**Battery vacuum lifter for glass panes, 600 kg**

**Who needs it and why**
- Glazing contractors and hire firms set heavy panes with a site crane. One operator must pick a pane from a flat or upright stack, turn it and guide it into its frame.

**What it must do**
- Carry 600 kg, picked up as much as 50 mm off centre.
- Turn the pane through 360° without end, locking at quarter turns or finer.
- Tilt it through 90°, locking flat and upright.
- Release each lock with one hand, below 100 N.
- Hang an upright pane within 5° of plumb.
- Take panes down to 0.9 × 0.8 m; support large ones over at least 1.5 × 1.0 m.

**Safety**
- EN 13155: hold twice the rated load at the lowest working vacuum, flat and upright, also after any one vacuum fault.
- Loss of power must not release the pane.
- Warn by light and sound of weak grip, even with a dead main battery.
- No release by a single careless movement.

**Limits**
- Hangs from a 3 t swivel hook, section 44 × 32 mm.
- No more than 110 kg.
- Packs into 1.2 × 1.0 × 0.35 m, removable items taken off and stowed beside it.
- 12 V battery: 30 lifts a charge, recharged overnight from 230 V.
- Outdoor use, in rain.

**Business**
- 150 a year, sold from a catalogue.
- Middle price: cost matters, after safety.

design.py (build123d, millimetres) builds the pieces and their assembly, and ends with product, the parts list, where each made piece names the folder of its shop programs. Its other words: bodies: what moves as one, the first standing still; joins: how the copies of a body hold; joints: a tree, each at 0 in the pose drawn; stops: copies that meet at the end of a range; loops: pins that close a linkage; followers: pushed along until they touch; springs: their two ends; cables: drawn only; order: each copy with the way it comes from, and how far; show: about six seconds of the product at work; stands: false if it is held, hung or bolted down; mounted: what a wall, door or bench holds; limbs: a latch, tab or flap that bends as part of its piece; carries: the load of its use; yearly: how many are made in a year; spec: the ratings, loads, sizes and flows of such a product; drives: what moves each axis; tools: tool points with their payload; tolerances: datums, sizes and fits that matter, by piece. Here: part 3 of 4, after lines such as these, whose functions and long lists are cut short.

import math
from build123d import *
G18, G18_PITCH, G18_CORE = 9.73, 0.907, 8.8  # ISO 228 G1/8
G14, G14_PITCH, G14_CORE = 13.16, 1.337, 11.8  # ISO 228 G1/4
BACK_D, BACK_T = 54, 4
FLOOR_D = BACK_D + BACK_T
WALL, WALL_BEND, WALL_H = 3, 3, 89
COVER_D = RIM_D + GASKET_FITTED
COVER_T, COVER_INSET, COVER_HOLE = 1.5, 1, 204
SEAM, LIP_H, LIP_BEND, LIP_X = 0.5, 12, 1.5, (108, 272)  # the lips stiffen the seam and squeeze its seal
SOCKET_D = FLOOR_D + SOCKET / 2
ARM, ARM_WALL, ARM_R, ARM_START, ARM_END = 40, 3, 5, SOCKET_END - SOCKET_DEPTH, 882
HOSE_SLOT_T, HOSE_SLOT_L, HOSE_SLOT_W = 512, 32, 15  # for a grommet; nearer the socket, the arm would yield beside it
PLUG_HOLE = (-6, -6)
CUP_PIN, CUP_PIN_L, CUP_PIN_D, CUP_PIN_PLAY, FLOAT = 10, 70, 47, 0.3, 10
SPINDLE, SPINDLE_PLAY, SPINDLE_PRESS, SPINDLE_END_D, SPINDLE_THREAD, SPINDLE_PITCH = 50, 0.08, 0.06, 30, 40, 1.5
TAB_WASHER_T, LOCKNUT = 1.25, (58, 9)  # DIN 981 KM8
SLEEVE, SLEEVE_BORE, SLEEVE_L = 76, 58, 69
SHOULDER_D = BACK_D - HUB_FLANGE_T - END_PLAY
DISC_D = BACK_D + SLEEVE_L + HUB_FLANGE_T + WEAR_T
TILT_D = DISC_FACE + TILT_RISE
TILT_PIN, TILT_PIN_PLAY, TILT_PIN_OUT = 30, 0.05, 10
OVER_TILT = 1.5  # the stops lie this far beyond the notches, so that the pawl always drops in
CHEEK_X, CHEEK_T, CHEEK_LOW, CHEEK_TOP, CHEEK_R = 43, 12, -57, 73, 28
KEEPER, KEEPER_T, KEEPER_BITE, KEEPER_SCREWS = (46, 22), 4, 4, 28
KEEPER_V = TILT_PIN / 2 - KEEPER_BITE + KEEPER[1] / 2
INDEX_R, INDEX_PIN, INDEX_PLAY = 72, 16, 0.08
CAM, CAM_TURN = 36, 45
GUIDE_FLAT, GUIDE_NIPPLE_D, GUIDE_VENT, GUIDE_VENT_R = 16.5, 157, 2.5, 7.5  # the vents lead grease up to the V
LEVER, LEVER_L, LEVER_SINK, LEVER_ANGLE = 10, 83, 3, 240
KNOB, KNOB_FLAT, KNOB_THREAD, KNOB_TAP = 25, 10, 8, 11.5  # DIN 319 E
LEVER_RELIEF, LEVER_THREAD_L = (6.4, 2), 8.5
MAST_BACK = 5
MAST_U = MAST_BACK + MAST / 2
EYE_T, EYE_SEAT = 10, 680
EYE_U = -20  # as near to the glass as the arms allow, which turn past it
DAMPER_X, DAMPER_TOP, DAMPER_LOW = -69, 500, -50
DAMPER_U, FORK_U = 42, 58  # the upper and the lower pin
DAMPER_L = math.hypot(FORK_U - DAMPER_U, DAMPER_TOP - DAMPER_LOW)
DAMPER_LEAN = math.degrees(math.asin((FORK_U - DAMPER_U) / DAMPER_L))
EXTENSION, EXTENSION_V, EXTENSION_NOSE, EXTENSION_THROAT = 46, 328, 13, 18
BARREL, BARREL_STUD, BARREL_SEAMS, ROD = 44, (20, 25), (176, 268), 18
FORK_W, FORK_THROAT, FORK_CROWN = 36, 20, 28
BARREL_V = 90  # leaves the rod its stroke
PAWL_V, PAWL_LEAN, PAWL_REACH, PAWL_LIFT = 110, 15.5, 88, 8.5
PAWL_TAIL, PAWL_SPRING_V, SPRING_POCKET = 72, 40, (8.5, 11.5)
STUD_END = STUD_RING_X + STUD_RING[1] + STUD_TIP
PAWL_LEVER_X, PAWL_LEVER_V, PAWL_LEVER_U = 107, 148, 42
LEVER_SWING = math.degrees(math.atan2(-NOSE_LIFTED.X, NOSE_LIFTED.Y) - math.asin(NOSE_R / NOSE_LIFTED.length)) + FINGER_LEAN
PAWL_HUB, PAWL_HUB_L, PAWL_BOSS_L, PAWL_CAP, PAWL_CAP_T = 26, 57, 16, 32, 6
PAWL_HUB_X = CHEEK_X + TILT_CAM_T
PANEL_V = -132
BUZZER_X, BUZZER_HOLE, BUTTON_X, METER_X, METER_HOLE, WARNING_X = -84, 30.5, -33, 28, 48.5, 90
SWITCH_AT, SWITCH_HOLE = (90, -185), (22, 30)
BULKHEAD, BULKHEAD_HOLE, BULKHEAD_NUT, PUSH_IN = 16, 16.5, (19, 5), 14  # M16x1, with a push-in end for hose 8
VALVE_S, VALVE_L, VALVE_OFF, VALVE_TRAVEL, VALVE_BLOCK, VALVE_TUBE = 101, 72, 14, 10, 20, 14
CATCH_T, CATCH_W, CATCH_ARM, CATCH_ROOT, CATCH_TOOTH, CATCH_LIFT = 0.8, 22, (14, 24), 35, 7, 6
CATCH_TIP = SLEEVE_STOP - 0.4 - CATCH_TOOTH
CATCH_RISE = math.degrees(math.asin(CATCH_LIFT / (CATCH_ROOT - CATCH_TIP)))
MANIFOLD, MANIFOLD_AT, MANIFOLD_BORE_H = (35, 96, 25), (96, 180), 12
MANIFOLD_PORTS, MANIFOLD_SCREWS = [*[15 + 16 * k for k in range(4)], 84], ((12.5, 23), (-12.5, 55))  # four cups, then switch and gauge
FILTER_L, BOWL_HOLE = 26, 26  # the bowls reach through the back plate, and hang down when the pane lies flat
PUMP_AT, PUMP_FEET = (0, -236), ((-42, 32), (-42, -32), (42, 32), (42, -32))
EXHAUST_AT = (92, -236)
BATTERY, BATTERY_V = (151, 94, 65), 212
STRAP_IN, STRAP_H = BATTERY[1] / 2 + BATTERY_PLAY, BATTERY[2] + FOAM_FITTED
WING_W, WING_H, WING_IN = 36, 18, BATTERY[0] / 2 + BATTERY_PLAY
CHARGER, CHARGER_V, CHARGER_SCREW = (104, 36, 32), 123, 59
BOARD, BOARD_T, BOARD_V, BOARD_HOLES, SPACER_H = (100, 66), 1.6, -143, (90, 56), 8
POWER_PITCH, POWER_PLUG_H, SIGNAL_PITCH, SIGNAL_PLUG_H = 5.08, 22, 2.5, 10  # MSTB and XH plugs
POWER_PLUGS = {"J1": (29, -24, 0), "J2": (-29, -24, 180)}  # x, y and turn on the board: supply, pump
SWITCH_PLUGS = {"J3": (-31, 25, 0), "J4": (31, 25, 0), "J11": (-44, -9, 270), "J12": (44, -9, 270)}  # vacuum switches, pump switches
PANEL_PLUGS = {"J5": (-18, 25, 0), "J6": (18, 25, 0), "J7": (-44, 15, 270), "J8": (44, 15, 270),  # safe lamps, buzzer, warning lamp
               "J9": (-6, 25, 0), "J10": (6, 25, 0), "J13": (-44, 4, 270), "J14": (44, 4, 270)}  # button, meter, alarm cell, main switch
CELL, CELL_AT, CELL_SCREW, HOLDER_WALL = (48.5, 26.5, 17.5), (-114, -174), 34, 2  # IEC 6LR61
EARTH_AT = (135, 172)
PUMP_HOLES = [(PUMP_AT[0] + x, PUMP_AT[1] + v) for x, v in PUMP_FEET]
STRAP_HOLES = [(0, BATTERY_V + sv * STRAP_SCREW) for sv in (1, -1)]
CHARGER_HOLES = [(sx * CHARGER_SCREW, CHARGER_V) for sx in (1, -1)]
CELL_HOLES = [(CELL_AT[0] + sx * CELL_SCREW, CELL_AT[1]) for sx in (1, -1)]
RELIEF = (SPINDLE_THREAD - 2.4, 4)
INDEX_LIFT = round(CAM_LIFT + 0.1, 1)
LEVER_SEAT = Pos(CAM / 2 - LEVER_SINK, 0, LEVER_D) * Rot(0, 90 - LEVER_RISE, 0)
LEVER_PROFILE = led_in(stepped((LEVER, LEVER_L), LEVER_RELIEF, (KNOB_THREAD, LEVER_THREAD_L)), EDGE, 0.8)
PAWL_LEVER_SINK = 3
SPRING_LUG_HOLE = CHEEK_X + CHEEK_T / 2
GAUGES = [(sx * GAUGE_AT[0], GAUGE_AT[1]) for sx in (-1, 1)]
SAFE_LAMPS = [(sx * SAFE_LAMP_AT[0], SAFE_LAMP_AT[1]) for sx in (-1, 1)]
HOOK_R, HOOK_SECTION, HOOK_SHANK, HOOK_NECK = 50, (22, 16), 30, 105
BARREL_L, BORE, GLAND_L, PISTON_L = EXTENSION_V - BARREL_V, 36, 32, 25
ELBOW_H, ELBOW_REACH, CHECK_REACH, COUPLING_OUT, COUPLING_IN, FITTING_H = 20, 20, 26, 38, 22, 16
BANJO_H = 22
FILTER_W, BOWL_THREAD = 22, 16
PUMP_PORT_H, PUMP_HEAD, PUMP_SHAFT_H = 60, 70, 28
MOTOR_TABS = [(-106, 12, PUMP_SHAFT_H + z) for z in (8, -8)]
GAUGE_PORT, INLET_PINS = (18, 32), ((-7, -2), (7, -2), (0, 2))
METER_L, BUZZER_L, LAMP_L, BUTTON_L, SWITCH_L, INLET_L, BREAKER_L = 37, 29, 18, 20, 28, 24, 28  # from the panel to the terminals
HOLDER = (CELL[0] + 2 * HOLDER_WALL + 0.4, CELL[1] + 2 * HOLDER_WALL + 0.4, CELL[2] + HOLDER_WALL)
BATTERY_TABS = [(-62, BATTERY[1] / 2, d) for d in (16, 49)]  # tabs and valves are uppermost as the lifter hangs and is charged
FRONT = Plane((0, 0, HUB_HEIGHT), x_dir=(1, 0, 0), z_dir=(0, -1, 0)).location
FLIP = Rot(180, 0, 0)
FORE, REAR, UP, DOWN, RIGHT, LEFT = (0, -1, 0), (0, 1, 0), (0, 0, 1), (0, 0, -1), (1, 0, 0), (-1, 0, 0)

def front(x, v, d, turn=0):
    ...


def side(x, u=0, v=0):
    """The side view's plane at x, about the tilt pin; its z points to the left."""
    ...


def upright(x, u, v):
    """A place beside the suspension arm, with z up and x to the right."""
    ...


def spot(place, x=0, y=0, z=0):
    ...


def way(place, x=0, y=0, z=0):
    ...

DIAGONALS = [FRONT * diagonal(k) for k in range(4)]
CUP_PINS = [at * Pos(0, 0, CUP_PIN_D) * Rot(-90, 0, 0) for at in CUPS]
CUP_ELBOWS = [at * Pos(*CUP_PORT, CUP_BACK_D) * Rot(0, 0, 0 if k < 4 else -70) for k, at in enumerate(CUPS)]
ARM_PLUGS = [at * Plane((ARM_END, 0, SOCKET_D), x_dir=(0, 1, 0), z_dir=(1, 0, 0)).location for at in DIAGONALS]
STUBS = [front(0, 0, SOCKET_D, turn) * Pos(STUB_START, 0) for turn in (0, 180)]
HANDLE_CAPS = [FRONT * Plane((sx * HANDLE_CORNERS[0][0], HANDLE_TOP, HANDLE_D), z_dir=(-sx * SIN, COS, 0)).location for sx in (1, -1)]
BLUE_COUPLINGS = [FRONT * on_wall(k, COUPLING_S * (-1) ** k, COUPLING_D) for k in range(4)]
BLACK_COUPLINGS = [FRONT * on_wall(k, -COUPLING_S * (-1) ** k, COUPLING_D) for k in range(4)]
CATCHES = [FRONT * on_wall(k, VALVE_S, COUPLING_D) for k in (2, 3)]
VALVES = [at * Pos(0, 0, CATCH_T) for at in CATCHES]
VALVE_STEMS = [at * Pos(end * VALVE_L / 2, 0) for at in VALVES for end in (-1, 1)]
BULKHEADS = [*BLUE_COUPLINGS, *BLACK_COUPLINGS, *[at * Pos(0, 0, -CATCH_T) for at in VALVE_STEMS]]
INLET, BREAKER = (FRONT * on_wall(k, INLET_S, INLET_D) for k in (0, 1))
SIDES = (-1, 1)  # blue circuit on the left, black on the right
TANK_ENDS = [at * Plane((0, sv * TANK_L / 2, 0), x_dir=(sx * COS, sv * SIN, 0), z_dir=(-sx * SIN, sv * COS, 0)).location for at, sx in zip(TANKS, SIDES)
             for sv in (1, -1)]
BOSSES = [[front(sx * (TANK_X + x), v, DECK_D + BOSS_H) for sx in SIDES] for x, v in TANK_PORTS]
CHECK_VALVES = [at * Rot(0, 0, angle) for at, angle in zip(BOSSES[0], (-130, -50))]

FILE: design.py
TANK_ELBOWS = [at * Rot(0, 0, angle) for at, angle in zip(BOSSES[1], (-155, -25))]
PUMP_SWITCHES = [at * Rot(0, 0, -90 * sx) for at, sx in zip(BOSSES[2], SIDES)]
MANIFOLDS = [front(sx * MANIFOLD_AT[0], MANIFOLD_AT[1], FLOOR_D) for sx in SIDES]
MANIFOLD_FITTINGS = [[at * Pos(0, v, MANIFOLD[2]) for v in MANIFOLD_PORTS[:4]] for at in MANIFOLDS]
BANJOS = [at * Pos(0, MANIFOLD_PORTS[4], MANIFOLD[2]) * Rot(0, 0, angle) for at, angle in zip(MANIFOLDS, (-125, -55))]
VACUUM_SWITCHES = [at * Pos(0, 0, BANJO_H) * Rot(0, 0, 90) for at in BANJOS]
FILTERS = [at * Pos(0, 0, MANIFOLD_BORE_H) * Rot(90, 0, 0) for at in MANIFOLDS]
BOWLS = [at * Pos(0, -FILTER_W / 2, FILTER_L / 2) * Rot(90, 0, 0) for at in FILTERS]
FILTER_ELBOWS = [at * Pos(0, 0, FILTER_L) * Rot(0, 0, 90) for at in FILTERS]
PUMP = front(*PUMP_AT, FLOOR_D)
PUMP_SHAFT = PUMP * Pos(0, 0, PUMP_SHAFT_H) * Rot(0, -90, 0)
PUMP_TEE = PUMP * Pos(0, PUMP_HEAD / 2 + 3, PUMP_PORT_H) * Rot(-90, 0, 0)
PUMP_OUTLET, SILENCER = PUMP * Pos(PUMP_HEAD / 2 + 3, 0, PUMP_PORT_H) * Rot(0, 90, 0), front(*EXHAUST_AT, FLOOR_D)
PLUGS = {name: front(x, BOARD_V + y, FLOOR_D + SPACER_H + BOARD_T, turn) for name, (x, y, turn) in {**POWER_PLUGS, **SWITCH_PLUGS, **PANEL_PLUGS}.items()}
BATTERY_AT, CHARGER_AT, EARTH_LUG = front(0, BATTERY_V, FLOOR_D), front(0, CHARGER_V, FLOOR_D), front(*EARTH_AT, FLOOR_D + 1, 75)
SIDE_PADS = [BATTERY_AT * Rot(0, 0, 90 * k) * Pos(0, (STRAP_IN, WING_IN)[k % 2], STRAP_H - 10) * Rot(90, 0, 0) for k in range(4)]
CELL_HOLDER = front(*CELL_AT, FLOOR_D)
UNIT_SCREW_PLACES = [front(*at, FLOOR_D + 3) for at in (*PUMP_HOLES, *STRAP_HOLES, *CHARGER_HOLES, *CELL_HOLES)]
SEAM_SEALS = [FRONT * Plane((sx * sum(LIP_X) / 2, -SEAM, COVER_D - LIP_H / 2), x_dir=(1, 0, 0), z_dir=(0, 1, 0)).location for sx in SIDES]
PANEL_D = COVER_D + COVER_T
GAUGE_PLACES = [front(*at, PANEL_D) for at in GAUGES]
GAUGE_CASES = [at * Rot(0, 0, angle) for at, angle in zip(GAUGE_PLACES, (0, 180))]
METER, BUZZER, BUTTON, WARNING = (front(x, PANEL_V, PANEL_D) for x in (METER_X, BUZZER_X, BUTTON_X, WARNING_X))
LAMPS = [front(*at, PANEL_D) for at in SAFE_LAMPS]
SWITCH = front(*SWITCH_AT, PANEL_D)
BEHIND_PANEL = Pos(0, 0, -COVER_T) * FLIP
LATCH = front(0, -INDEX_R, 0, LEVER_ANGLE)
LEVERS = [LATCH * LEVER_SEAT, upright(PAWL_LEVER_X, PAWL_LEVER_U, PAWL_LEVER_V - PAWL_CAP / 2 + PAWL_LEVER_SINK) * FLIP]
PAWL = side(CHEEK_X + CHEEK_T, MAST_U, PAWL_V)
STUD_AXIS, LEVER_AXIS = (side(0, u, v) * Rot(0, 180, 0) for u, v in ((MAST_U, PAWL_V), (PAWL_LEVER_U, PAWL_LEVER_V)))
PAWL_SPRING_SEAT = front(SPRING_LUG_HOLE, PAWL_V + PAWL_SPRING_V, TILT_D + MAST_BACK)
NIPPLES = [front(0, 0, SPINDLE_END_D) * FLIP, side(CHEEK_X + CHEEK_T + TILT_PIN_OUT) * FLIP, LATCH * Pos(0, GUIDE_FLAT, GUIDE_NIPPLE_D) * Rot(-90, 0, 0),
           STUD_AXIS * Pos(0, 0, STUD_END)]
KEEPER_AT = side(CHEEK_X + CHEEK_T + KEEPER_T, 0, KEEPER_V)
DAMPER_AXIS = upright(DAMPER_X, DAMPER_U, DAMPER_TOP) * Rot(-DAMPER_LEAN, 0, 0) * Pos(0, 0, -DAMPER_TOP)
DAMPER_PINS = [side(DAMPER_X - grip / 2, u, v) * FLIP for grip, u, v in ((EXTENSION, DAMPER_U, DAMPER_TOP), (FORK_W, FORK_U, DAMPER_LOW))]
HOOK = front(0, EYE_SEAT + HOOK_R - HOOK_SECTION[0] - 0.45, TILT_D + EYE_U)


# ---------------------------------------------------------------- Hoses and wires

CUP_HOSE, HOSE, GAUGE_HOSE, POWER_WIRE, THIN_WIRE, SIGNAL_WIRE = 9, 8, 6, 3, 2.2, 1.6  # 6 x 9, 6 x 8 and 4 x 6; 1.5 and 0.75 mm2, and AWG 22 for the XH contacts
BLUE_HOSE, BLACK_HOSE = "#2f7fd0 plastic", "black rubber"
RED_WIRE, BLACK_WIRE, GREY_WIRE, LIVE, NEUTRAL, EARTH = "red plastic", "black plastic", "grey plastic", "brown plastic", "blue plastic", "green-yellow plastic"
SLOT_DIVE = 35  # a hose's slope where it enters its arm
ARM_WAY, TIP_WAY = ((553, -1, 78), (638, -6, 73), (781, -6, 74)), ((908, -1, 69), (919, 14, 55))  # (t, s, d)
ARM_LOOP = ((322, 189, 126), (371, 191, 125), (395, 159, 132), (361, 122, 164), (321, 146, 172), (313, 190, 163), (341, 226, 152), (380, 248, 138),
            (410, 270, 125))  # (x, v, d) at the upper right arm; the others mirror it


def end(place, x=0, y=0, z=0, out=(0, 0, 1), body="frame"):
    """Where a hose or wire meets its fitting, and the way it leaves it."""
    return body, spot(place, x, y, z), way(place, *out)


def run(start, stop, *via, on=FRONT):
    """A smooth way between two ends, through points of the frame on."""
    path = Edge.make_spline([start[1], *[spot(on, *point) for point in via], stop[1]], tangents=[Vector(start[2]), -Vector(stop[2])], scale=False)
    steps = max(4, round(path.length / 18))
    return [[stop[0] if k == steps else start[0], [round(c, 2) for c in path @ (k / steps)], [round(c, 3) for c in path % (k / steps)]]
            for k in range(steps + 1)]


def cable(d, finish, start, stop, *via):
    return {"d": d, "finish": finish, "through": run(start, stop, *via)}


def cup_end(k):
    return end(CUP_ELBOWS[k], ELBOW_REACH, 0, ELBOW_H, (1, 0, 0), f"cup {k + 1}")


def slot_end(k, sense):
    return end(DIAGONALS[k] * Pos(HOSE_SLOT_T, 0, SOCKET_D + (ARM - ARM_WALL) / 2) * Rot(0, SLOT_DIVE, 0), out=(sense, 0, 0))


def plug_end(k, sense):
    return end(ARM_PLUGS[k], *PLUG_HOLE, out=(0, 0, sense))


def arm_hose(k, finish, coupling):
    """From its coupling in a loop to the arm's slot, along inside the arm, and out through the end plug to the outer cup."""
    sx, sv = ((1, 1), (-1, 1), (-1, -1), (1, -1))[k]
    loop = cable(CUP_HOSE, finish, outside(coupling), slot_end(k, -1), *[(sx * x, sv * v, d) for x, v, d in ARM_LOOP])
    loop["through"] += [*run(slot_end(k, 1), plug_end(k, -1), *ARM_WAY, on=DIAGONALS[k])[1:],
                        *run(plug_end(k, 1), cup_end(k + 4), *TIP_WAY, on=DIAGONALS[k])[1:]]
    return loop


def outside(coupling):
    return end(coupling, z=COUPLING_OUT)


def inside(bulkhead):
    return end(bulkhead, z=-COUPLING_IN, out=(0, 0, -1))


def elbow(place, reach=ELBOW_REACH):
    return end(place, reach, 0, 12, (1, 0, 0))


def gauge_port(circuit):
    return end(BANJOS[circuit], ELBOW_REACH, 0, 9, (1, 0, 0))


def switch_tab(switch, n):
    """1 is common; 2 is closed without vacuum, 3 with it."""
    return end(switch, 8 * (n - 2), -8, 21, (0, -1, 0))


def port(circuit, n):
    return end(MANIFOLD_FITTINGS[circuit][n], z=FITTING_H)


def behind(place, x, y, depth):
    return end(place, x, y, -depth, (0, 0, -1))


def pin(plug, n):
    """Pin n of a plug on the relay board."""
    pitch, height = (POWER_PITCH, POWER_PLUG_H) if plug in POWER_PLUGS else (SIGNAL_PITCH, SIGNAL_PLUG_H)
    return end(PLUGS[plug], pitch * (n - (2 if plug in SWITCH_PLUGS else 1.5)), 0, height)


def pole(n, tab):
    """An insulated flag receptacle on a battery tab: its wire leaves toward the cover."""
    x, v, d = BATTERY_TABS[n]
    return end(BATTERY_AT, x, v + 4 + tab * 1.6, d + 3)


def cell_lead(way):
    return end(CELL_HOLDER, HOLDER[0] / 2, way * CELL[1] / 4, HOLDER[2] / 2 + 2, (1, 0, 0))


def charger_end(sx, v):
    return end(CHARGER_AT, sx * CHARGER[0] / 2, v, 22, (sx, 0, 0))


CABLES = [
    # Cup hoses: each circuit takes the inner cups of one diagonal and the outer cups of the other
    cable(CUP_HOSE, BLUE_HOSE, outside(BLUE_COUPLINGS[0]), cup_end(0), (281, 217, 126), (335, 202, 120), (379, 205, 97), (403, 240, 62), (385, 288, 41),
          (336, 304, 40)),
    arm_hose(0, BLACK_HOSE, BLACK_COUPLINGS[0]),
    arm_hose(1, BLUE_HOSE, BLUE_COUPLINGS[1]),
    cable(CUP_HOSE, BLACK_HOSE, outside(BLACK_COUPLINGS[1]), cup_end(1), (-285, 257, 116), (-336, 294, 93), (-381, 289, 64), (-405, 245, 43)),
    cable(CUP_HOSE, BLUE_HOSE, outside(BLUE_COUPLINGS[2]), cup_end(2), (-308, -235, 140), (-375, -262, 149), (-409, -308, 128), (-390, -345, 76),
          (-342, -332, 46)),
    arm_hose(2, BLACK_HOSE, BLACK_COUPLINGS[2]),
    arm_hose(3, BLUE_HOSE, BLUE_COUPLINGS[3]),
    cable(CUP_HOSE, BLACK_HOSE, outside(BLACK_COUPLINGS[3]), cup_end(3), (285, -257, 116), (336, -294, 93), (381, -289, 64), (405, -245, 43)),
    # Inside hoses: pump, check valve, tank, slide valve, filter, manifold, then couplings and gauge
    cable(HOSE, BLUE_HOSE, end(PUMP_TEE, -ELBOW_REACH, 0, 13, (-1, 0, 0)), elbow(CHECK_VALVES[0], CHECK_REACH),
          (-54, -180, 118), (-98, -160, 116), (-148, -125, 113), (-186, -92, 114), (-216, -31, 127)),
    cable(HOSE, BLUE_HOSE, elbow(TANK_ELBOWS[0]), inside(VALVE_STEMS[0]), (-231, 20, 129), (-247, -29, 132), (-219, -74, 133), (-178, -97, 132),
          (-141, -120, 129), (-126, -173, 123)),
    cable(HOSE, BLUE_HOSE, inside(VALVE_STEMS[1]), elbow(FILTER_ELBOWS[0]),
          (-89, -239, 122), (-85, -188, 126), (-102, -138, 123), (-112, -79, 124), (-117, -19, 129), (-117, 32, 138), (-113, 75, 143), (-99, 134, 118)),
    cable(HOSE, BLUE_HOSE, port(0, 1), inside(BLUE_COUPLINGS[0]), (-93, 203, 121), (-80, 160, 141), (-9, 127, 137), (35, 130, 133), (82, 143, 125),
          (129, 158, 123)),
    cable(HOSE, BLUE_HOSE, port(0, 3), inside(BLUE_COUPLINGS[1]), (-95, 230, 129), (-97, 165, 142), (-120, 117, 135), (-168, 97, 124)),
    cable(HOSE, BLUE_HOSE, port(0, 0), inside(BLUE_COUPLINGS[3]),
          (-93, 186, 121), (-82, 163, 129), (-27, 137, 97), (18, 116, 101), (77, 100, 121), (116, 87, 133), (158, 54, 136), (177, 16, 125), (180, -33, 116),
          (176, -73, 116)),
    cable(HOSE, BLUE_HOSE, port(0, 2), inside(BLUE_COUPLINGS[2]),
          (-98, 217, 126), (-107, 158, 134), (-116, 114, 127), (-127, 61, 129), (-134, 3, 132), (-133, -52, 138), (-128, -111, 141), (-137, -149, 131)),
    cable(GAUGE_HOSE, BLUE_HOSE, gauge_port(0), end(GAUGE_CASES[0], GAUGE_PORT[0], 0, -GAUGE_PORT[1], (1, 0, 0)), (-119, 227, 94), (-130, 180, 103),
          (-130, 133, 115), (-119, 85, 117), (-109, 30, 116), (-131, -24, 122)),
    cable(HOSE, BLACK_HOSE, end(PUMP_TEE, ELBOW_REACH, 0, 13, (1, 0, 0)), elbow(CHECK_VALVES[1], CHECK_REACH),
          (53, -180, 117), (101, -161, 118), (146, -122, 121), (184, -88, 128), (215, -34, 129)),
    cable(HOSE, BLACK_HOSE, elbow(TANK_ELBOWS[1]), inside(VALVE_STEMS[2]), (230, 19, 128), (248, -35, 132), (220, -74, 133), (180, -99, 134), (143, -122, 131),
          (127, -173, 124)),
    cable(HOSE, BLACK_HOSE, inside(VALVE_STEMS[3]), elbow(FILTER_ELBOWS[1]),
          (95, -238, 123), (102, -194, 125), (115, -138, 128), (117, -81, 129), (116, -20, 130), (114, 32, 138), (107, 89, 142), (98, 134, 118)),
    cable(HOSE, BLACK_HOSE, port(1, 1), inside(BLACK_COUPLINGS[1]), (95, 198, 129), (79, 159, 143), (13, 136, 137), (-33, 138, 131), (-83, 146, 125),
          (-133, 160, 122)),
    cable(HOSE, BLACK_HOSE, port(1, 3), inside(BLACK_COUPLINGS[0]), (96, 230, 128), (106, 166, 142), (125, 122, 135), (169, 98, 126)),
    cable(HOSE, BLACK_HOSE, port(1, 0), inside(BLACK_COUPLINGS[2]),
          (95, 186, 122), (80, 159, 134), (22, 136, 127), (-20, 125, 127), (-72, 106, 126), (-112, 79, 134), (-137, 57, 138), (-175, -1, 122), (-180, -48, 120),
          (-183, -84, 123)),
    cable(HOSE, BLACK_HOSE, port(1, 2), inside(BLACK_COUPLINGS[3]),
          (101, 214, 127), (112, 165, 134), (121, 123, 127), (131, 64, 126), (136, 4, 131), (132, -50, 138), (128, -109, 143), (135, -145, 135)),
    cable(GAUGE_HOSE, BLACK_HOSE, gauge_port(1), end(GAUGE_CASES[1], GAUGE_PORT[0], 0, -GAUGE_PORT[1], (1, 0, 0)), (118, 225, 92), (133, 181, 103),
          (129, 132, 113), (117, 85, 121), (106, 31, 120), (132, -24, 122)),
    # Exhaust
    cable(HOSE, BLACK_HOSE, end(PUMP_OUTLET, z=FITTING_H), end(SILENCER, z=FITTING_H), (73, -236, 113), (90, -236, 91)),
    # Power wires
    cable(POWER_WIRE, RED_WIRE, pole(0, 0), behind(BREAKER, 0, -5, WALL + BREAKER_L),
          (-76, 262, 98), (-84, 249, 107), (-82, 202, 102), (-94, 186, 91), (-108, 188, 88)),
    cable(POWER_WIRE, RED_WIRE, behind(BREAKER, 3, 5, WALL + BREAKER_L), behind(SWITCH, -5, 6, SWITCH_L),
          (-120, 205, 76), (-115, 174, 91), (-79, 138, 102), (-42, 110, 98), (-7, 78, 94), (27, 43, 95), (42, -2, 98), (42, -48, 93), (43, -98, 83),
          (81, -124, 73), (134, -150, 66), (141, -196, 68), (111, -212, 71), (86, -189, 93)),
    cable(POWER_WIRE, RED_WIRE, behind(SWITCH, -5, -6, SWITCH_L), pin("J1", 1), (90, -190, 94), (96, -205, 67), (81, -235, 63), (43, -236, 101),
          (29, -179, 108)),
    cable(POWER_WIRE, BLACK_WIRE, pole(1, 1), pin("J1", 2),
          (-55, 256, 132), (-48, 212, 136), (-49, 172, 129), (-60, 133, 117), (-47, 109, 101), (-38, 71, 94), (-39, 26, 91), (-40, -14, 90), (-33, -59, 91),
          (-19, -96, 100), (14, -147, 116), (29, -165, 102)),
    cable(POWER_WIRE, RED_WIRE, pin("J2", 1), end(PUMP, *MOTOR_TABS[0], (-1, 0, 0)), (-43, -164, 113), (-100, -178, 103), (-115, -221, 94)),
    cable(POWER_WIRE, BLACK_WIRE, pin("J2", 2), end(PUMP, *MOTOR_TABS[1], (-1, 0, 0)), (-51, -174, 120), (-125, -180, 100), (-136, -203, 87)),
    # Charging wires
    cable(THIN_WIRE, RED_WIRE, charger_end(-1, 6), behind(BREAKER, -3, 5, WALL + BREAKER_L), (-65, 136, 88), (-88, 173, 98), (-120, 201, 82)),
    cable(THIN_WIRE, BLACK_WIRE, charger_end(-1, -6), pole(1, -1), (-65, 120, 93), (-60, 132, 112), (-54, 172, 135), (-75, 231, 138), (-71, 259, 131)),
    cable(THIN_WIRE, LIVE, behind(INLET, *INLET_PINS[0], INLET_L), charger_end(1, 6), (122, 192, 88), (105, 163, 98), (64, 130, 81)),

    cable(THIN_WIRE, NEUTRAL, behind(INLET, *INLET_PINS[1], INLET_L), charger_end(1, -6), (120, 209, 82), (115, 169, 83), (101, 134, 81), (64, 119, 80)),
    cable(POWER_WIRE, EARTH, behind(INLET, *INLET_PINS[2], INLET_L), end(EARTH_LUG, 16, 0, 2.5, (1, 0, 0)), (126, 207, 87), (117, 198, 77), (117, 204, 64),
          (131, 212, 61), (142, 203, 61)),
    # Signal wires; those to the panel have a loop, so that it comes off before they are unplugged
    cable(SIGNAL_WIRE, RED_WIRE, pin("J3", 1), switch_tab(VACUUM_SWITCHES[0], 1),
          (-35, -118, 87), (-64, -100, 117), (-93, -64, 120), (-103, -22, 116), (-103, 25, 114), (-102, 72, 114), (-103, 119, 114), (-107, 163, 116),
          (-114, 209, 122), (-112, 254, 126)),
    cable(SIGNAL_WIRE, BLACK_WIRE, pin("J3", 3), switch_tab(VACUUM_SWITCHES[0], 3),
          (-34, -113, 97), (-66, -100, 115), (-97, -67, 126), (-104, -22, 120), (-103, 26, 117), (-101, 72, 116), (-103, 119, 117), (-109, 165, 118),
          (-116, 206, 125), (-104, 242, 126)),
    cable(SIGNAL_WIRE, RED_WIRE, pin("J4", 1), switch_tab(VACUUM_SWITCHES[1], 1),
          (35, -116, 97), (63, -100, 122), (92, -65, 126), (105, -24, 119), (105, 25, 116), (103, 72, 117), (104, 118, 117), (110, 162, 119), (115, 208, 124),
          (100, 243, 126)),
    cable(SIGNAL_WIRE, BLACK_WIRE, pin("J4", 3), switch_tab(VACUUM_SWITCHES[1], 3),
          (35, -118, 87), (63, -100, 119), (92, -64, 122), (103, -22, 117), (104, 25, 114), (102, 72, 114), (103, 119, 114), (108, 163, 117), (116, 209, 122),
          (112, 254, 126)),
    cable(SIGNAL_WIRE, RED_WIRE, pin("J11", 1), switch_tab(PUMP_SWITCHES[0], 1), (-46, -147, 95), (-81, -105, 114), (-113, -55, 113), (-144, -3, 117),
          (-151, 44, 117), (-163, 64, 135)),
    cable(SIGNAL_WIRE, GREY_WIRE, pin("J11", 2), switch_tab(PUMP_SWITCHES[0], 2), (-49, -151, 96), (-82, -107, 113), (-122, -61, 114), (-143, -5, 115),
          (-147, 48, 118), (-160, 71, 135)),
    cable(SIGNAL_WIRE, RED_WIRE, pin("J12", 1), switch_tab(PUMP_SWITCHES[1], 1), (48, -148, 96), (80, -105, 113), (120, -60, 114), (143, -5, 115),
          (147, 52, 118), (160, 79, 135)),
    cable(SIGNAL_WIRE, GREY_WIRE, pin("J12", 2), switch_tab(PUMP_SWITCHES[1], 2), (50, -151, 96), (82, -107, 113), (122, -61, 114), (145, -5, 115),
          (150, 48, 118), (163, 72, 135)),
    cable(SIGNAL_WIRE, RED_WIRE, pin("J13", 1), cell_lead(1), (-47, -138, 92), (-60, -152, 92), (-70, -166, 74)),
    cable(SIGNAL_WIRE, BLACK_WIRE, pin("J13", 2), cell_lead(-1), (-45, -142, 92), (-58, -160, 92), (-69, -179, 74)),
    cable(SIGNAL_WIRE, RED_WIRE, pin("J14", 1), behind(SWITCH, 5, 6, SWITCH_L), (48, -136, 92), (80, -125, 85), (128, -155, 72), (132, -192, 72),
          (108, -195, 78), (95, -181, 100)),
    cable(SIGNAL_WIRE, GREY_WIRE, pin("J14", 2), behind(SWITCH, 5, -6, SWITCH_L), (47, -141, 93), (80, -128, 85), (125, -157, 74), (130, -197, 76),
          (108, -203, 82), (95, -193, 102)),
    cable(SIGNAL_WIRE, RED_WIRE, pin("J5", 1), behind(LAMPS[0], -2, 0, LAMP_L), (-23, -117, 95), (-51, -97, 115), (-98, -62, 111), (-125, -32, 124)),
    cable(SIGNAL_WIRE, BLACK_WIRE, pin("J5", 2), behind(LAMPS[0], 2, 0, LAMP_L), (-19, -116, 88), (-54, -97, 114), (-89, -69, 114), (-114, -37, 115)),
    cable(SIGNAL_WIRE, RED_WIRE, pin("J6", 1), behind(LAMPS[1], -2, 0, LAMP_L), (22, -115, 97), (50, -97, 115), (97, -62, 111), (121, -33, 121)),
    cable(SIGNAL_WIRE, BLACK_WIRE, pin("J6", 2), behind(LAMPS[1], 2, 0, LAMP_L), (21, -118, 88), (43, -112, 118), (78, -91, 124), (102, -66, 116),
          (124, -35, 119)),
    cable(SIGNAL_WIRE, RED_WIRE, pin("J7", 1), behind(BUZZER, -6, 0, BUZZER_L), (-46, -130, 98), (-58, -175, 112), (-92, -195, 100), (-112, -160, 88),
          (-94, -134, 98)),
    cable(SIGNAL_WIRE, BLACK_WIRE, pin("J7", 2), behind(BUZZER, 6, 0, BUZZER_L), (-46, -133, 96), (-57, -176, 109), (-89, -193, 97), (-106, -160, 87),
          (-84, -135, 96)),
    cable(SIGNAL_WIRE, RED_WIRE, pin("J8", 1), behind(WARNING, -2, 0, LAMP_L), (47, -144, 108), (59, -181, 110), (89, -182, 65), (108, -147, 66),
          (97, -130, 99)),
    cable(SIGNAL_WIRE, BLACK_WIRE, pin("J8", 2), behind(WARNING, 2, 0, LAMP_L), (48, -148, 106), (63, -181, 109), (94, -184, 65), (111, -149, 67),
          (99, -131, 104)),
    cable(SIGNAL_WIRE, RED_WIRE, pin("J9", 1), behind(BUTTON, -2, 0, BUTTON_L), (-7, -123, 114), (-5, -142, 141), (-19, -166, 145), (-45, -170, 117),
          (-51, -150, 93), (-42, -132, 101)),
    cable(SIGNAL_WIRE, BLACK_WIRE, pin("J9", 2), behind(BUTTON, 2, 0, BUTTON_L), (-6, -124, 110), (-3, -143, 139), (-17, -167, 144), (-43, -169, 116),
          (-52, -148, 97), (-40, -133, 103)),
    cable(SIGNAL_WIRE, RED_WIRE, pin("J10", 1), behind(METER, -8, 0, METER_L), (3, -119, 90), (-4, -150, 129), (8, -171, 144), (37, -205, 137), (63, -166, 84),
          (24, -150, 83)),
    cable(SIGNAL_WIRE, BLACK_WIRE, pin("J10", 2), behind(METER, 8, 0, METER_L), (4, -124, 98), (-1, -145, 129), (9, -173, 141), (41, -201, 141),
          (53, -166, 82), (29, -145, 87)),
]

# ---------------------------------------------------------------- Product

RED, BLACK, ZINC = "#a0101e paint", "black paint", "zinc steel"
S355, S235, ALLOY = "structural steel S355", "mild steel S235", "alloy steel 42CrMo4"


def made(material, finish, *names, **more):
    return {name: {"folder": name.lower().replace(" ", "_"), "material": material, "finish": finish, **more} for name in names}


def thread(male, d, pitch, start, end):
    """start and end: points, or heights on the piece's z."""
    start, end = ([0, 0, at] if isinstance(at, (int, float)) else list(at) for at in (start, end))
    return {"male": male, "d": d, "pitch": pitch, "from": start, "to": end}


def bought(name, finish, material, grams, *threads, **more):
    return {"bought": name, "finish": finish, "material": material, "grams": grams, **({"threads": list(threads)} if threads else {}), **more}


def copies(name, *numbers):
    return [f"{name}-{n}" for n in numbers or (1,)]


def every(name, count):
    return copies(name, *range(1, count + 1))


def nth(name, k, each=1):
    """The copies that belong to the k-th of several like groups."""
    return copies(name, *range(k * each + 1, (k + 1) * each + 1))


def ones(*names):
    return [f"{name}-1" for name in names]


def joined(how, one, others):
    return [[one, other, how] for other in others]


def put(what, source=None, travel=150, **more):
    return {"put": [what] if isinstance(what, str) else what, **({"from": list(source), "travel": travel} if source else {}), **more}


def group(name, *steps):
    return {"group": name, "steps": list(steps)}


def bore(d, *at):
    return {"at": list(at), "d": d, "size": "H7"}


def shaft(d, z, size="h7"):
    return {"at": [d / 2, 0, z], "size": size, "ra": 0.8}


def fits(*features):
    return {"general": "ISO 2768-mK", "features": list(features)}


# With the full load upright the damper works at 200 bar. Its gas charge pushes with 600 N, and so carries part of the empty frame.
DAMPER = "gas-charged hydraulic damper 36/18, stroke 120, with throttle, relief and stop valve"  # rated 315 bar, relief at 280
VALVE = "hand slide valve 3/2 for vacuum, with bulkhead elbows M16x1 for hose 8"
GAUGE = "vacuum gauge 50, -1 to 0 bar, panel mount, with elbow for hose 6"
PUMP_UNIT = "diaphragm vacuum pump, DC motor 12 V 60 W 3000 rpm, 28 L/min, with suppression capacitor"
G18_MALE = thread(True, G18, G18_PITCH, 0, -6)

PIECES = {
    **made(S355, RED, "Back plate", "Upper wall", "Lower wall", "Spine", "Arm socket", "Side socket", "Hub sleeve", "Index plate", "Guard ring", "Cover tab",
           "Socket cap", "Latch cam", "Side strut", "Low strut", "Spring seat", "Cup bush",
           "Extension arm", "Tip pad", "Arm stop", "Hub disc", "Spindle", "Left cheek", "Tilt stop", "Keeper plate",
           "Mast tube", "Mast foot", "Mast cap", "Lifting eye", "Damper shelf", "Gusset", "Damper lug", "Pawl stud", "Spring lug", "Pawl hub",
           "Pawl cap"),
    **made("wear steel 450 HB", RED, "Quadrant cheek", "Pawl", "Rod lug", "Tilt cam"),
    **made("phosphor bronze", RED, "Latch guide"),
    **made(ALLOY, RED, "Latch lever"),
    **made(S235, RED, "Handle", "Handle cap"),
    **made(S355, BLACK, "Cup bracket", "Cup lug"),
    **made(S235, ZINC, "Battery strap"),
    **made(ALLOY, ZINC, "Tilt pin", "Damper pin", "Fork pin"),
    **made(ALLOY, "blackened steel", "Index pin"),
    **made("stainless steel 304", "stainless steel", "Upper cover", "Lower cover", "Thrust washer", "Cup spring", "Index spring", "Pawl spring"),
    **made("stainless steel 304", RED, "Lever stud"),
    **made("stainless spring steel 301", "stainless steel", "Left valve catch", "Right valve catch", flexible=True),
    **made("phosphor bronze", "bronze", "Hub bush", "Pivot bush", "Pawl bush"),
    **made("acetal (POM)", "white plastic", "Wear plate"),
    **made("aluminium 6061-T6", "#2a2a2c paint", "Cup plate"),
    **made("aluminium 6061-T6", "aluminium", "Manifold", "Tank boss"),
    **made("aluminium 6063-T6", "aluminium", "Left tank shell", "Right tank shell"),
    **made("aluminium 5052-H32", "aluminium", "Tank end", "Tank strap"),
    **made("aluminium 7075-T6", "aluminium", "Damper extension"),
    **made("rubber EPDM", "black rubber", "Cup rubber"),
    **made("foam", "black rubber", "Battery pad", "Side pad", "Cover gasket", "Seam seal"),
    **made("FR4", "green plastic", "Relay board"),
    "Cup screw, thread lock": {"bought": "ISO7380 M8x16", "finish": ZINC},
    "Cup washer": bought("washer DIN 9021 8.4", ZINC, "steel", 6),
    "Shoulder screw": bought("hex socket shoulder screw ISO 7379 10 x 70, M8", ZINC, "steel", 58, thread(True, 8, 1.25, -CUP_PIN_L, -CUP_PIN_L - 13)),
    "Shoulder washer": {"bought": "ISO7089 M8"},
    "Shoulder nut": {"bought": "ISO7040 M8"},
    "Cover screw, thread lock": {"bought": "ISO7380 M5x8", "finish": ZINC},
    "Tank screw, thread lock": {"bought": "ISO7380 M4x8", "finish": ZINC},
    "Unit screw, thread lock": {"bought": "ISO7380 M5x8", "finish": ZINC},
    "Earth screw": {"bought": "ISO7380 M5x8", "finish": ZINC},
    "Earth washer": bought("toothed lock washer DIN 6798 A 5.3", ZINC, "spring steel", 0.3),
    "Washer": {"bought": "ISO7089 M5", "finish": ZINC},
    "Manifold screw, thread lock": {"bought": "ISO4762 M5x30"},
    "Peg screw, thread lock": {"bought": "ISO7380 M5x25", "finish": ZINC},
    "Keeper screw, thread lock": {"bought": "ISO4762 M6x12", "finish": ZINC},
    "Cap screw, thread lock": {"bought": "ISO10642 M8x16", "finish": ZINC},
    "Spring screw, thread lock": {"bought": "ISO4026 M10x10"},
    "Board screw": {"bought": "ISO7045 M3x6"},
    "Bulkhead nut": bought("bulkhead lock nut M16x1, 19 across flats", "chrome", "nickel-plated brass", 5, thread(False, BULKHEAD, 1, 0, BULKHEAD_NUT[1])),
    "Panel nut": {"bought": "ISO4035 M10x0.75"},
    "Pin clip": {"bought": "DIN6799 12", "finish": ZINC},
    "Board spacer": bought("hexagon spacer M3 x 8, male and female", "brass", "brass", 2, thread(True, 3, 0.5, 0, -5),
                           thread(False, 3, 0.5, SPACER_H, SPACER_H - 6)),
    "Spindle nut": bought("lock nut DIN 981 KM8, M40x1.5", ZINC, "steel", 85, thread(False, SPINDLE_THREAD, SPINDLE_PITCH, 0, LOCKNUT[1])),
    "Tab washer": bought("tab washer DIN 5406 MB8", ZINC, "steel", 12),
    "Hub seal": bought("V-ring seal VL-200", "black rubber", "rubber NBR", 22),
    "Clock pin": bought("spring pin ISO 8752 6 x 60", "blackened steel", "spring steel", 8),
    "Cross pin": {"bought": "ISO2338 5x36"},
    "Pawl ring": bought("retaining ring DIN 471 22 x 1.2", "stainless steel", "stainless steel", 1.5, flexible=True),
    "Fork bush": bought("wrapped bush ISO 3547 16 x 18 x 15, bronze back, PTFE lining", "bronze", "bronze", 6),
    "Lever bush": bought("wrapped bush ISO 3547 14 x 16 x 15, bronze back, PTFE lining", "bronze", "bronze", 5),
    "Grease nipple": bought("flush grease nipple DIN 3405 M8x1", ZINC, "steel", 4, thread(True, 8, 1, 0, -6.5)),
    "Arm pin": bought("ball-lock pin 12 x 50", "stainless steel", "stainless steel", 75),
    "Arm plug": bought("ribbed tube plug 40 x 40 with hose hole", "#a0101e plastic", "LDPE", 7),
    "Arm nose": bought("telescope tube plug 40 x 40, chamfered, with a drain hole and glides for a bore of 42", "black plastic", "acetal (POM)", 21),
    "Arm grommet": bought("oval rubber grommet for a slot 32 x 15 in a 3 mm wall", "#a0101e plastic", "rubber EPDM", 2),
    "Ball knob": bought("ball knob DIN 319 E 25, steel insert M8", "black plastic", "bakelite", 14, thread(False, KNOB_THREAD, 1.25, 0, KNOB_TAP)),  # with thread lock
    "Crane hook": bought("crane swivel hook 3 t", "dark grey paint", "steel", 2400, prop=True),
    "Hook swivel": bought("crane swivel hook 3 t", "dark grey paint", "steel", 800, prop=True),
    "Damper barrel": bought(DAMPER, "stainless steel", "stainless steel", 1800, thread(True, BARREL_STUD[0], 2.5, BARREL_L, BARREL_L + BARREL_STUD[1])),
    "Damper rod": bought(DAMPER, "chrome", "stainless steel", 700),
    "Throttle line": bought(DAMPER, ZINC, "steel", 400),
    "Cup elbow": bought("swivel elbow G1/4, sealed, with union nut for hose 6 x 9", "chrome", "nickel-plated brass", 60, thread(True, G14, G14_PITCH, 0, -9)),
    "Cup screen": bought("suction cup filter screen 20", "stainless steel", "stainless steel", 2),
    "Quick coupling": bought("self-closing bulkhead coupling NW 5, M16x1, push-in 8 behind, with plug for hose 6 x 9", "chrome", "nickel-plated brass", 55,
                             thread(True, BULKHEAD, 1, 0, -12)),
    "Valve body": bought(VALVE, "chrome", "nickel-plated brass", 150, *[thread(True, BULKHEAD, 1, (x, 0, 0), (x, 0, -12)) for x in (VALVE_L / 2, -VALVE_L / 2)]),
    "Valve sleeve": bought(VALVE, BLACK, "aluminium", 30),
    "Hose fitting": bought("push-in fitting G1/8, sealed, for hose 8", "chrome", "nickel-plated brass", 12, G18_MALE),
    "Elbow fitting": bought("push-in swivel elbow G1/8, sealed, for hose 8", "chrome", "nickel-plated brass", 20, G18_MALE),
    "Check valve": bought("check valve G1/8, sealed, swivel elbow for hose 8", "chrome", "nickel-plated brass", 30, G18_MALE),
    "Gauge banjo": bought("banjo G1/8, sealed, male and female, for hose 6", "chrome", "nickel-plated brass", 25, G18_MALE,
                          thread(False, G18, G18_PITCH, BANJO_H, BANJO_H - 8)),
    "Air filter": bought("line filter G1/8 with screen", "brass", "brass", 85, G18_MALE, thread(False, G18, G18_PITCH, FILTER_L, FILTER_L - 6),
                         thread(False, BOWL_THREAD, 1, *[(0, y - FILTER_W / 2, FILTER_L / 2) for y in (0, 6)])),
    "Filter bowl": bought("water trap bowl M16x1, sealed, for the line filter", "brass", "brass", 25, thread(True, BOWL_THREAD, 1, 0, -5)),
    "Vacuum switch": bought("vacuum switch G1/8, changeover 12 V 3 A, set to 60 kPa", ZINC, "steel", 70, G18_MALE),
    "Pump switch": bought("vacuum switch G1/8, changeover 12 V 3 A, set to 65 and 73 kPa", ZINC, "steel", 70, G18_MALE),
    "Pump rotor": bought(PUMP_UNIT, "steel", "steel", 330),
    "Vacuum pump": bought(PUMP_UNIT, "aluminium", "aluminium", 870,
                          *[thread(False, G18, G18_PITCH, *[(x * r, y * r, PUMP_PORT_H) for r in (PUMP_HEAD / 2 + 3, PUMP_HEAD / 2 - 5)])
                            for x, y in ((0, 1), (1, 0))]),
    "Exhaust silencer": bought("sintered exhaust silencer G1/8 with push-in fitting", "brass", "brass", 16, G18_MALE),
    "Pump tee": bought("push-in swivel tee G1/8, sealed, for hose 8", "chrome", "nickel-plated brass", 25, G18_MALE),
    "Gauge case": bought(GAUGE, "chrome", "stainless steel", 95, thread(True, 48, 1.5, 0, -24)),
    "Gauge dial": bought(GAUGE, "white paint", "aluminium", 4),
    "Gauge pointer": bought(GAUGE, BLACK, "aluminium", 0.1),
    "Instrument ring": bought("panel ring M48x1.5", "black plastic", "PA6", 7, thread(False, 48, 1.5, 0, 6)),
    "Battery meter": bought("panel voltmeter 8 to 16 V", "black plastic", "ABS", 70, thread(True, 48, 1.5, 0, -30)),
    "Meter dial": bought("panel voltmeter 8 to 16 V", "grey paint", "aluminium", 3),
    "Buzzer": bought("panel buzzer 12 V 0.2 W, sounds from 6 V", "dark grey plastic", "ABS", 20, thread(True, 30, 1.5, 0, -22)),
    "Buzzer ring": bought("panel ring M30x1.5", "black plastic", "PA6", 4, thread(False, 30, 1.5, 0, 6)),
    "Safe lamp": bought("panel LED green 2 V 10 mA", "#1d7a3c plastic", "PC", 4, thread(True, 10, 0.75, 0, -12)),  # behind 1 kilohm on the board
    "Warning lamp": bought("panel LED lamp yellow 12 V 0.2 W", "#d9c52b plastic", "PC", 4, thread(True, 10, 0.75, 0, -12)),
    "Test button": bought("push button 12 V 1 A, momentary", "chrome", "nickel-plated brass", 8, thread(True, 10, 0.75, 0, -12)),
    "Main switch": bought("two-pole rocker switch 22 x 30, 12 V 20 A", "black plastic", "PA6", 14),
    "Switch rocker": bought("two-pole rocker switch 22 x 30, 12 V 20 A", "#127a45 plastic", "PC", 2),
    "Mains inlet": bought("appliance inlet IEC 60320 C14, snap-in", "black plastic", "PA6", 10),
    "Inlet cap": bought("rubber rain cap for a C14 inlet", "black rubber", "rubber EPDM", 3),
    "Inlet boot": bought("insulating boot for a C14 inlet", "black rubber", "rubber EPDM", 4),
    "Cell holder": bought("holder for a 9 V block 6LR61, with leads", "black plastic", "PA6", 10),
    "Alarm cell": bought("alkaline battery 9 V 6LR61", "dark grey paint", "steel", 46),
    "Breaker": bought("thermal circuit breaker 10 A, resettable fuse", "black plastic", "PA6", 15, thread(True, 10, 0.75, 0, 11)),
    "Battery": bought("sealed lead-acid battery 12 V 7 Ah", "dark grey plastic", "ABS", 2300),
    "Charger": bought("potted battery charger 230 V to 13.8 V 1 A, fused", "black plastic", "PBT-GF30 V0", 220),
    "Power plug": bought("keyed connector MSTBVA 2.5/2, 12 A, header and plug", "#3c8a4a plastic", "PA6", 5),
    "Sensor plug": bought("keyed connector XH 3-pole, 3 A, header and plug", "white plastic", "PA6", 0.6),
    "Panel plug": bought("keyed connector XH 2-pole, 3 A, header and plug", "white plastic", "PA6", 0.45),
    "Earth lug": bought("ring terminal M5 for 1.5 mm2", "tin", "copper", 1),
}
PIECES["Latch lever"]["threads"] = [thread(True, KNOB_THREAD, 1.25, LEVER_PROFILE[-1][1], LEVER_L + LEVER_RELIEF[1])]
PIECES["Spindle"]["threads"] = [thread(True, SPINDLE_THREAD, SPINDLE_PITCH, SPINDLE_END_D, SHOULDER_D - RELIEF[1])]
# The damper goes into its extension with thread lock.

CUP_COPIES = [[*nth("Cup plate", k), *nth("Cup rubber", k), *nth("Cup screen", k), *nth("Cup elbow", k), *nth("Cup bracket", k), *nth("Cup lug", k, 2),
               *nth("Cup washer", k, 4), *nth("Cup screw, thread lock", k, 4)] for k in range(8)]
FRAME_COPIES = [
    *ones("Back plate", "Spine", "Hub sleeve", "Index plate", "Guard ring", "Upper wall", "Lower wall", "Handle", "Low strut", "Upper cover", "Lower cover",
          "Cover gasket", "Left tank shell", "Right tank shell", "Left valve catch", "Right valve catch",
          "Vacuum pump", "Pump tee", "Exhaust silencer", "Battery", "Battery strap", "Battery pad", "Charger", "Relay board", "Mains inlet", "Inlet cap",
          "Inlet boot", "Cell holder", "Alarm cell", "Breaker", "Earth lug", "Earth washer", "Earth screw", "Battery meter", "Meter dial",
          "Buzzer", "Buzzer ring", "Warning lamp", "Test button", "Main switch", "Switch rocker"),
    *[copy for count, names in {
        2: ("Side socket", "Socket cap", "Clock pin", "Side strut", "Handle cap", "Hub bush", "Seam seal", "Tank strap", "Manifold", "Air filter", "Filter bowl",
            "Check valve", "Gauge banjo", "Vacuum switch", "Pump switch", "Valve body", "Gauge case", "Gauge dial", "Gauge pointer", "Safe lamp", "Power plug"),
        3: ("Instrument ring", "Washer"),
        4: ("Arm socket", "Extension arm", "Arm pin", "Arm plug", "Arm nose", "Arm grommet", "Side pad", "Tank end", "Tank screw, thread lock",
            "Elbow fitting", "Manifold screw, thread lock", "Board spacer", "Board screw", "Sensor plug"),
        5: ("Panel nut",),
        6: ("Tank boss",),
        8: ("Cover tab", "Cover screw, thread lock", "Tip pad", "Arm stop", "Spring seat", "Cup bush", "Shoulder screw",
            "Shoulder washer", "Shoulder nut", "Quick coupling", "Panel plug"),
        9: ("Hose fitting",),
        10: ("Unit screw, thread lock",),
        12: ("Bulkhead nut",),
        16: ("Cup spring",)}.items() for name in names for copy in every(name, count)]]

BODIES = {
    "crane": ones("Hook swivel"),
    "suspension arm": [*ones("Crane hook", "Mast tube", "Mast foot", "Mast cap", "Lifting eye", "Damper shelf", "Damper lug", "Pawl stud",
                             "Pawl ring", "Lever stud", "Spring lug", "Pawl cap", "Cap screw, thread lock", "Spring screw, thread lock", "Pawl spring"),
                       *every("Gusset", 2), *every("Pivot bush", 2), "Grease nipple-4"],
    "pawl": ones("Pawl", "Pawl bush"),
    "tilt lever": [*ones("Tilt cam", "Pawl hub"), "Latch lever-2", "Ball knob-2", *every("Lever bush", 2)],
    "damper barrel": ones("Damper barrel", "Damper extension", "Throttle line", "Damper pin", "Pin clip"),
    "damper rod": [*ones("Damper rod", "Fork pin"), "Pin clip-2"],
    "hub": [*ones("Hub disc", "Spindle", "Left cheek", "Quadrant cheek", "Tilt stop", "Rod lug", "Fork bush", "Latch guide", "Tilt pin", "Keeper plate",
                  "Wear plate", "Peg screw, thread lock", "Hub seal", "Thrust washer", "Tab washer", "Spindle nut", "Index spring"),
            "Washer-4", *every("Grease nipple", 3), *every("Keeper screw, thread lock", 2)],
    "rotation latch": ones("Index pin", "Latch cam", "Cross pin", "Latch lever", "Ball knob"),
    "frame": FRAME_COPIES,
    "pump rotor": ["Pump rotor-1"],
    "blue valve": ["Valve sleeve-1"],
    "black valve": ["Valve sleeve-2"],
    **{f"cup {k + 1}": CUP_COPIES[k] for k in range(8)},
}

WALLS = ["Upper wall-1", "Upper wall-1", "Lower wall-1", "Lower wall-1"]
SHELLS = ones("Left tank shell", "Right tank shell")
CARRIERS = [*every("Arm socket", 4), *copies("Tip pad", 1, 3, 5, 7)]
BOARD_PLUGS = [*every("Power plug", 2), *every("Sensor plug", 4), *every("Panel plug", 8)]
CATCH_COPIES, CIRCUITS = ones("Left valve catch", "Right valve catch"), ("blue", "black")
# MIG on steel, TIG on the tanks. Pins, tenons and bores place what the latches depend on; the other welded pieces are tacked in a jig.
JOINS = [
    *joined("weld", "Back plate-1", [*ones("Spine", "Upper wall", "Lower wall"), *every("Arm socket", 4), *every("Side socket", 2)]),
    *joined("weld", "Spine-1", ["Index plate-1", *every("Arm socket", 4)]),
    *joined("weld", "Hub sleeve-1", ones("Back plate", "Index plate")),
    ["Index plate-1", "Guard ring-1", "weld"],
    *[join for pin_copy in every("Clock pin", 2) for join in joined("press", pin_copy, ones("Back plate", "Spine", "Index plate"))],
    *[[f"Side socket-{n}", f"Socket cap-{n}", "weld"] for n in (1, 2)],
    *[[WALLS[k], f"Arm socket-{k + 1}", "weld"] for k in range(4)],
    *[[wall_half, stub, "weld"] for wall_half in WALLS[1:3] for stub in every("Side socket", 2)],
    *joined("weld", "Upper wall-1", ["Lower wall-1", *copies("Cover tab", 1, 2, 5, 6), *every("Side strut", 2)]),
    *joined("weld", "Lower wall-1", [*copies("Cover tab", 3, 4, 7, 8), "Low strut-1"]),
    *joined("weld", "Handle-1", [*every("Side strut", 2), "Low strut-1", *every("Handle cap", 2)]),
    *[join for k in range(4) for join in joined("weld", f"Extension arm-{k + 1}", [*nth("Tip pad", k, 2), *nth("Arm stop", k, 2)])],
    *[join for k in range(8) for join in joined("weld", f"Spring seat-{k + 1}", [CARRIERS[k], *nth("Cup bush", k)])],
    *[join for k in range(8) for join in joined("weld", f"Cup bracket-{k + 1}", nth("Cup lug", k, 2))],
    *[[f"Cup rubber-{n}", f"Cup plate-{n}", "overmould"] for n in range(1, 9)],
    *[[f"Cup screen-{n}", f"Cup rubber-{n}", "press"] for n in range(1, 9)],
    *[[f"{name}-{n}", f"Extension arm-{n}", "press"] for name in ("Arm plug", "Arm nose") for n in range(1, 5)],
    *[[f"Arm grommet-{n}", f"Extension arm-{n}", "snap"] for n in range(1, 5)],
    *[[f"Arm pin-{n}", f"Arm socket-{n}", "snap"] for n in range(1, 5)],  # its balls are locked out until the button is pressed
    *joined("press", "Hub sleeve-1", every("Hub bush", 2)),
    *joined("press", "Mast foot-1", every("Pivot bush", 2)),
    *joined("weld", "Hub disc-1", ones("Spindle", "Left cheek", "Quadrant cheek", "Tilt stop", "Rod lug")),
    *joined("press", "Hub disc-1", ones("Latch guide", "Hub seal")),
    ["Rod lug-1", "Fork bush-1", "press"], ["Pawl-1", "Pawl bush-1", "press"], ["Tilt cam-1", "Lever bush-1", "press"], ["Pawl hub-1", "Lever bush-2", "press"],
    *joined("press", "Cross pin-1", ones("Latch cam", "Index pin")),
    *joined("weld", "Tilt stop-1", ones("Left cheek", "Quadrant cheek")),
    *joined("weld", "Mast tube-1", [*ones("Mast foot", "Mast cap", "Lifting eye", "Damper shelf", "Pawl stud", "Lever stud", "Spring lug"), *every("Gusset", 2)]),
    *joined("weld", "Damper shelf-1", [*every("Gusset", 2), "Damper lug-1"]),
    ["Mast cap-1", "Lifting eye-1", "weld"],
    ["Lifting eye-1", "Crane hook-1", "linked"],
    *joined("weld", "Pawl hub-1", ["Tilt cam-1", "Latch lever-2"]),
    ["Latch cam-1", "Latch lever-1", "weld"],
    *[join for k in range(2) for join in joined("weld", SHELLS[k], [*nth("Tank end", k, 2), *nth("Tank strap", k), *copies("Tank boss", k + 1, k + 3, k + 5)])],
    *joined("solder", "Relay board-1", BOARD_PLUGS),
    *joined("glue", "Battery strap-1", ["Battery pad-1", *every("Side pad", 4)]),
    *joined("glue", "Cover gasket-1", WALLS[1:3]), *joined("glue", "Lower cover-1", every("Seam seal", 2)),
    ["Main switch-1", "Lower cover-1", "snap"], ["Mains inlet-1", "Upper wall-1", "snap"], ["Alarm cell-1", "Cell holder-1", "snap"],
    *joined("press", "Mains inlet-1", ones("Inlet cap", "Inlet boot")),
]


def damper_closed(tilt):
    """How far the damper has closed at this tilt."""
    return DAMPER_L - (Vector(DAMPER_U, DAMPER_TOP) - Vector(FORK_U, DAMPER_LOW).rotate(Axis.Z, tilt)).length


# Empty, the lever draws the pawl as the lifter hangs. With a pane it comes out only when it is relieved: the pane's edge is set down, the lever pulled,
# and the damper lets the pane swing as the crane lifts.
# The tilt's stops end the damper's travel, short of its own ends.
TILT_RANGE = [-OVER_TILT, 90 + OVER_TILT]
JOINTS = [
    {"name": "hook swivel", "type": "hinge", "on": "crane", "moves": "suspension arm", "at": spot(HOOK, 0, HOOK_NECK), "axis": UP},
    {"name": "tilt", "type": "hinge", "on": "suspension arm", "moves": "hub", "at": spot(side(0)), "axis": LEFT, "range": TILT_RANGE,
     "after": {"tilt lever": LEVER_SWING}, "holds_by": ["Pawl-1", "Quadrant cheek-1"]},
    {"name": "rotation", "type": "hinge", "on": "hub", "moves": "frame", "at": spot(FRONT, z=BACK_D + SLEEVE_L / 2), "axis": FORE,
     "after": {"rotation latch.turn": CAM_TURN}, "holds_by": ["Index pin-1", "Index plate-1"]},
    {"name": "tilt latch", "type": "hinge", "on": "suspension arm", "moves": "pawl", "at": spot(PAWL, z=CHEEK_T / 2), "axis": LEFT, "range": [0, PAWL_LIFT]},
    {"name": "tilt lever", "type": "hinge", "on": "suspension arm", "moves": "tilt lever", "at": spot(LEVER_AXIS, z=PAWL_HUB_X + PAWL_HUB_L / 2), "axis": LEFT,
     "range": [0, LEVER_SWING], "holds_by": "hand"},
    {"name": "rotation latch", "type": "turn-slide", "on": "hub", "moves": "rotation latch", "at": spot(LATCH, z=DISC_D), "axis": FORE,
     "range": {"slide": [0, INDEX_LIFT], "turn": [-CAM_TURN, CAM_TURN]}, "holds_by": "hand"},
    {"name": "damper swing", "type": "hinge", "on": "suspension arm", "moves": "damper barrel", "at": spot(side(DAMPER_X, DAMPER_U, DAMPER_TOP)), "axis": LEFT},
    {"name": "damper stroke", "type": "slide", "on": "damper barrel", "moves": "damper rod", "at": spot(DAMPER_AXIS, z=BARREL_V), "axis": way(DAMPER_AXIS, z=1),
     "range": [damper_closed(tilt) for tilt in TILT_RANGE]},
    {"name": "pump", "type": "hinge", "on": "frame", "moves": "pump rotor", "at": spot(PUMP_SHAFT, z=28), "axis": LEFT},
    *[{"name": f"{circuit} valve", "type": "slide", "on": "frame", "moves": f"{circuit} valve", "at": spot(at, z=VALVE_OFF), "axis": way(at, -1),
       "range": [0, VALVE_TRAVEL], "after": {f"{circuit} catch": CATCH_RISE}, "holds_by": [CATCH_COPIES[k], f"Valve sleeve-{k + 1}"]}
      for k, (circuit, at) in enumerate(zip(CIRCUITS, VALVES))],
    *[{"name": f"float {k + 1}", "type": "turn-slide", "on": "frame", "moves": f"cup {k + 1}", "at": spot(at), "axis": FORE, "about": way(at, z=1),
       "range": {"slide": [0, FLOAT], "turn": [-3, 3]}}
      for k, at in enumerate(CUP_PINS)],
]

LIMBS = [{"name": f"{circuit} catch", "of": copy, "box": [[CATCH_TIP - 1, -CATCH_ARM[1] - 1, CATCH_T + 0.05], [CATCH_ROOT, CATCH_ARM[1] + 1, VALVE_OFF]],
          "at": spot(at, CATCH_ROOT), "axis": way(at, y=-1), "range": [0, CATCH_RISE]} for circuit, copy, at in zip(CIRCUITS, CATCH_COPIES, CATCHES)]

UNIT_SCREWS = every("Unit screw, thread lock", 10)
ORDER = [
    put("Back plate-1"), put("Spine-1", FORE), put("Hub sleeve-1", FORE), put(every("Clock pin", 2), FORE), put(every("Arm socket", 4), FORE),
    *[step for k, at in enumerate(STUBS) for step in (
        group(f"stub {k + 1}", put(nth("Side socket", k)), put(nth("Socket cap", k), way(at, -1), 30)), put(f"@stub {k + 1}", FORE))],
    put("Index plate-1", FORE), put("Guard ring-1", FORE),
    put("Upper wall-1", FORE), put("Lower wall-1", FORE), put(every("Cover tab", 8), FORE), put([*every("Side strut", 2), "Low strut-1"], FORE),
    put("Handle-1", FORE),
    *[put(nth("Handle cap", k), way(at, z=1), 30) for k, at in enumerate(HANDLE_CAPS)],
    put(every("Spring seat", 4), REAR), put(every("Cup bush", 4), REAR), put("Hub bush-1", FORE), put("Hub bush-2", REAR),
    put("Breaker-1", path=[way(BREAKER, z=-17), [0, -150, 0]]), put("Panel nut-5", way(BREAKER, z=1), 20),
    put("Mains inlet-1", way(INLET, z=1), 30), put("Inlet cap-1", way(INLET, z=1), 30), put("Inlet boot-1", path=[way(INLET, z=-20), [0, -150, 0]]),
    *[step for k in range(2) for step in (
        group(f"tank {k + 1}", put(SHELLS[k]), *[put(f"Tank end-{2 * k + n + 1}", way(TANK_ENDS[2 * k + n], z=1), 30) for n in range(2)],
              put(copies("Tank boss", k + 1, k + 3, k + 5), FORE), put(nth("Tank strap", k), FORE), put(nth("Check valve", k), FORE),
              put(nth("Elbow fitting", k), FORE), put(nth("Pump switch", k), FORE)),
        put(f"@tank {k + 1}", FORE),
        group(f"manifold {k + 1}", put(nth("Manifold", k)), put(nth("Air filter", k), DOWN, 30), put(nth("Elbow fitting", k + 2), DOWN, 30),
              put(nth("Hose fitting", k, 4), FORE),
              put(nth("Gauge banjo", k), FORE), put(nth("Vacuum switch", k), FORE)),
        put(f"@manifold {k + 1}", path=[[-SIDES[k] * 40, 0, 0], [0, -150, 0]]))],
    put(every("Tank screw, thread lock", 4), FORE), put(every("Manifold screw, thread lock", 4), FORE), put(every("Filter bowl", 2), REAR, 40),
    put(every("Board spacer", 4), FORE), group("board", put("Relay board-1"), put(BOARD_PLUGS, FORE)), put("@board", FORE), put(every("Board screw", 4), FORE),
    group("pump", put(ones("Vacuum pump", "Pump rotor")), put("Pump tee-1", UP, 30), put("Hose fitting-9", RIGHT, 30)), put("@pump", FORE),
    put("Exhaust silencer-1", FORE), put(UNIT_SCREWS[:4], FORE),
    put(ones("Charger", "Cell holder"), FORE), put(UNIT_SCREWS[6:], FORE), put("Alarm cell-1", FORE),
    put("Earth washer-1", FORE), put("Earth lug-1", FORE), put("Washer-3", FORE), put("Earth screw-1", FORE),
    put("Battery-1", FORE), group("strap", put("Battery strap-1"), put("Battery pad-1", REAR), put(every("Side pad", 4), REAR)), put("@strap", FORE),
    put(every("Washer", 2), FORE), put(UNIT_SCREWS[4:6], FORE),
    *[step for k, at in enumerate(VALVES) for step in (
        put(CATCH_COPIES[k], way(at, z=1), 26), put([f"Valve body-{k + 1}", f"Valve sleeve-{k + 1}"], way(at, z=1), 26))],
    *[put(nth("Bulkhead nut", k + 8), path=[way(at, z=-21), way(at, -20 * (k % 2), z=-8), [0, -60, 0]]) for k, at in enumerate(VALVE_STEMS)],
    *[step for k, at in enumerate(BULKHEADS[:8]) for step in (put(nth("Quick coupling", k), way(at, z=1), 26), put(nth("Bulkhead nut", k), way(at, z=-1), 22))],
    group("panel", put("Lower cover-1"), *[put([*nth("Gauge case", k), *nth("Gauge dial", k), *nth("Gauge pointer", k)], FORE) for k in range(2)],
          put(ones("Battery meter", "Meter dial"), FORE),
          put(every("Instrument ring", 3), REAR), put("Buzzer-1", FORE), put("Buzzer ring-1", REAR),
          put([*every("Safe lamp", 2), *ones("Warning lamp", "Test button")], FORE),
          put(every("Panel nut", 4), REAR), put(ones("Main switch", "Switch rocker"), FORE), put(every("Seam seal", 2), UP, 20)),
    group("cam", put("Latch cam-1"), put("Latch lever-1", way(LEVERS[0], z=1), 20), put("Ball knob-1", way(LEVERS[0], z=1), 20)),
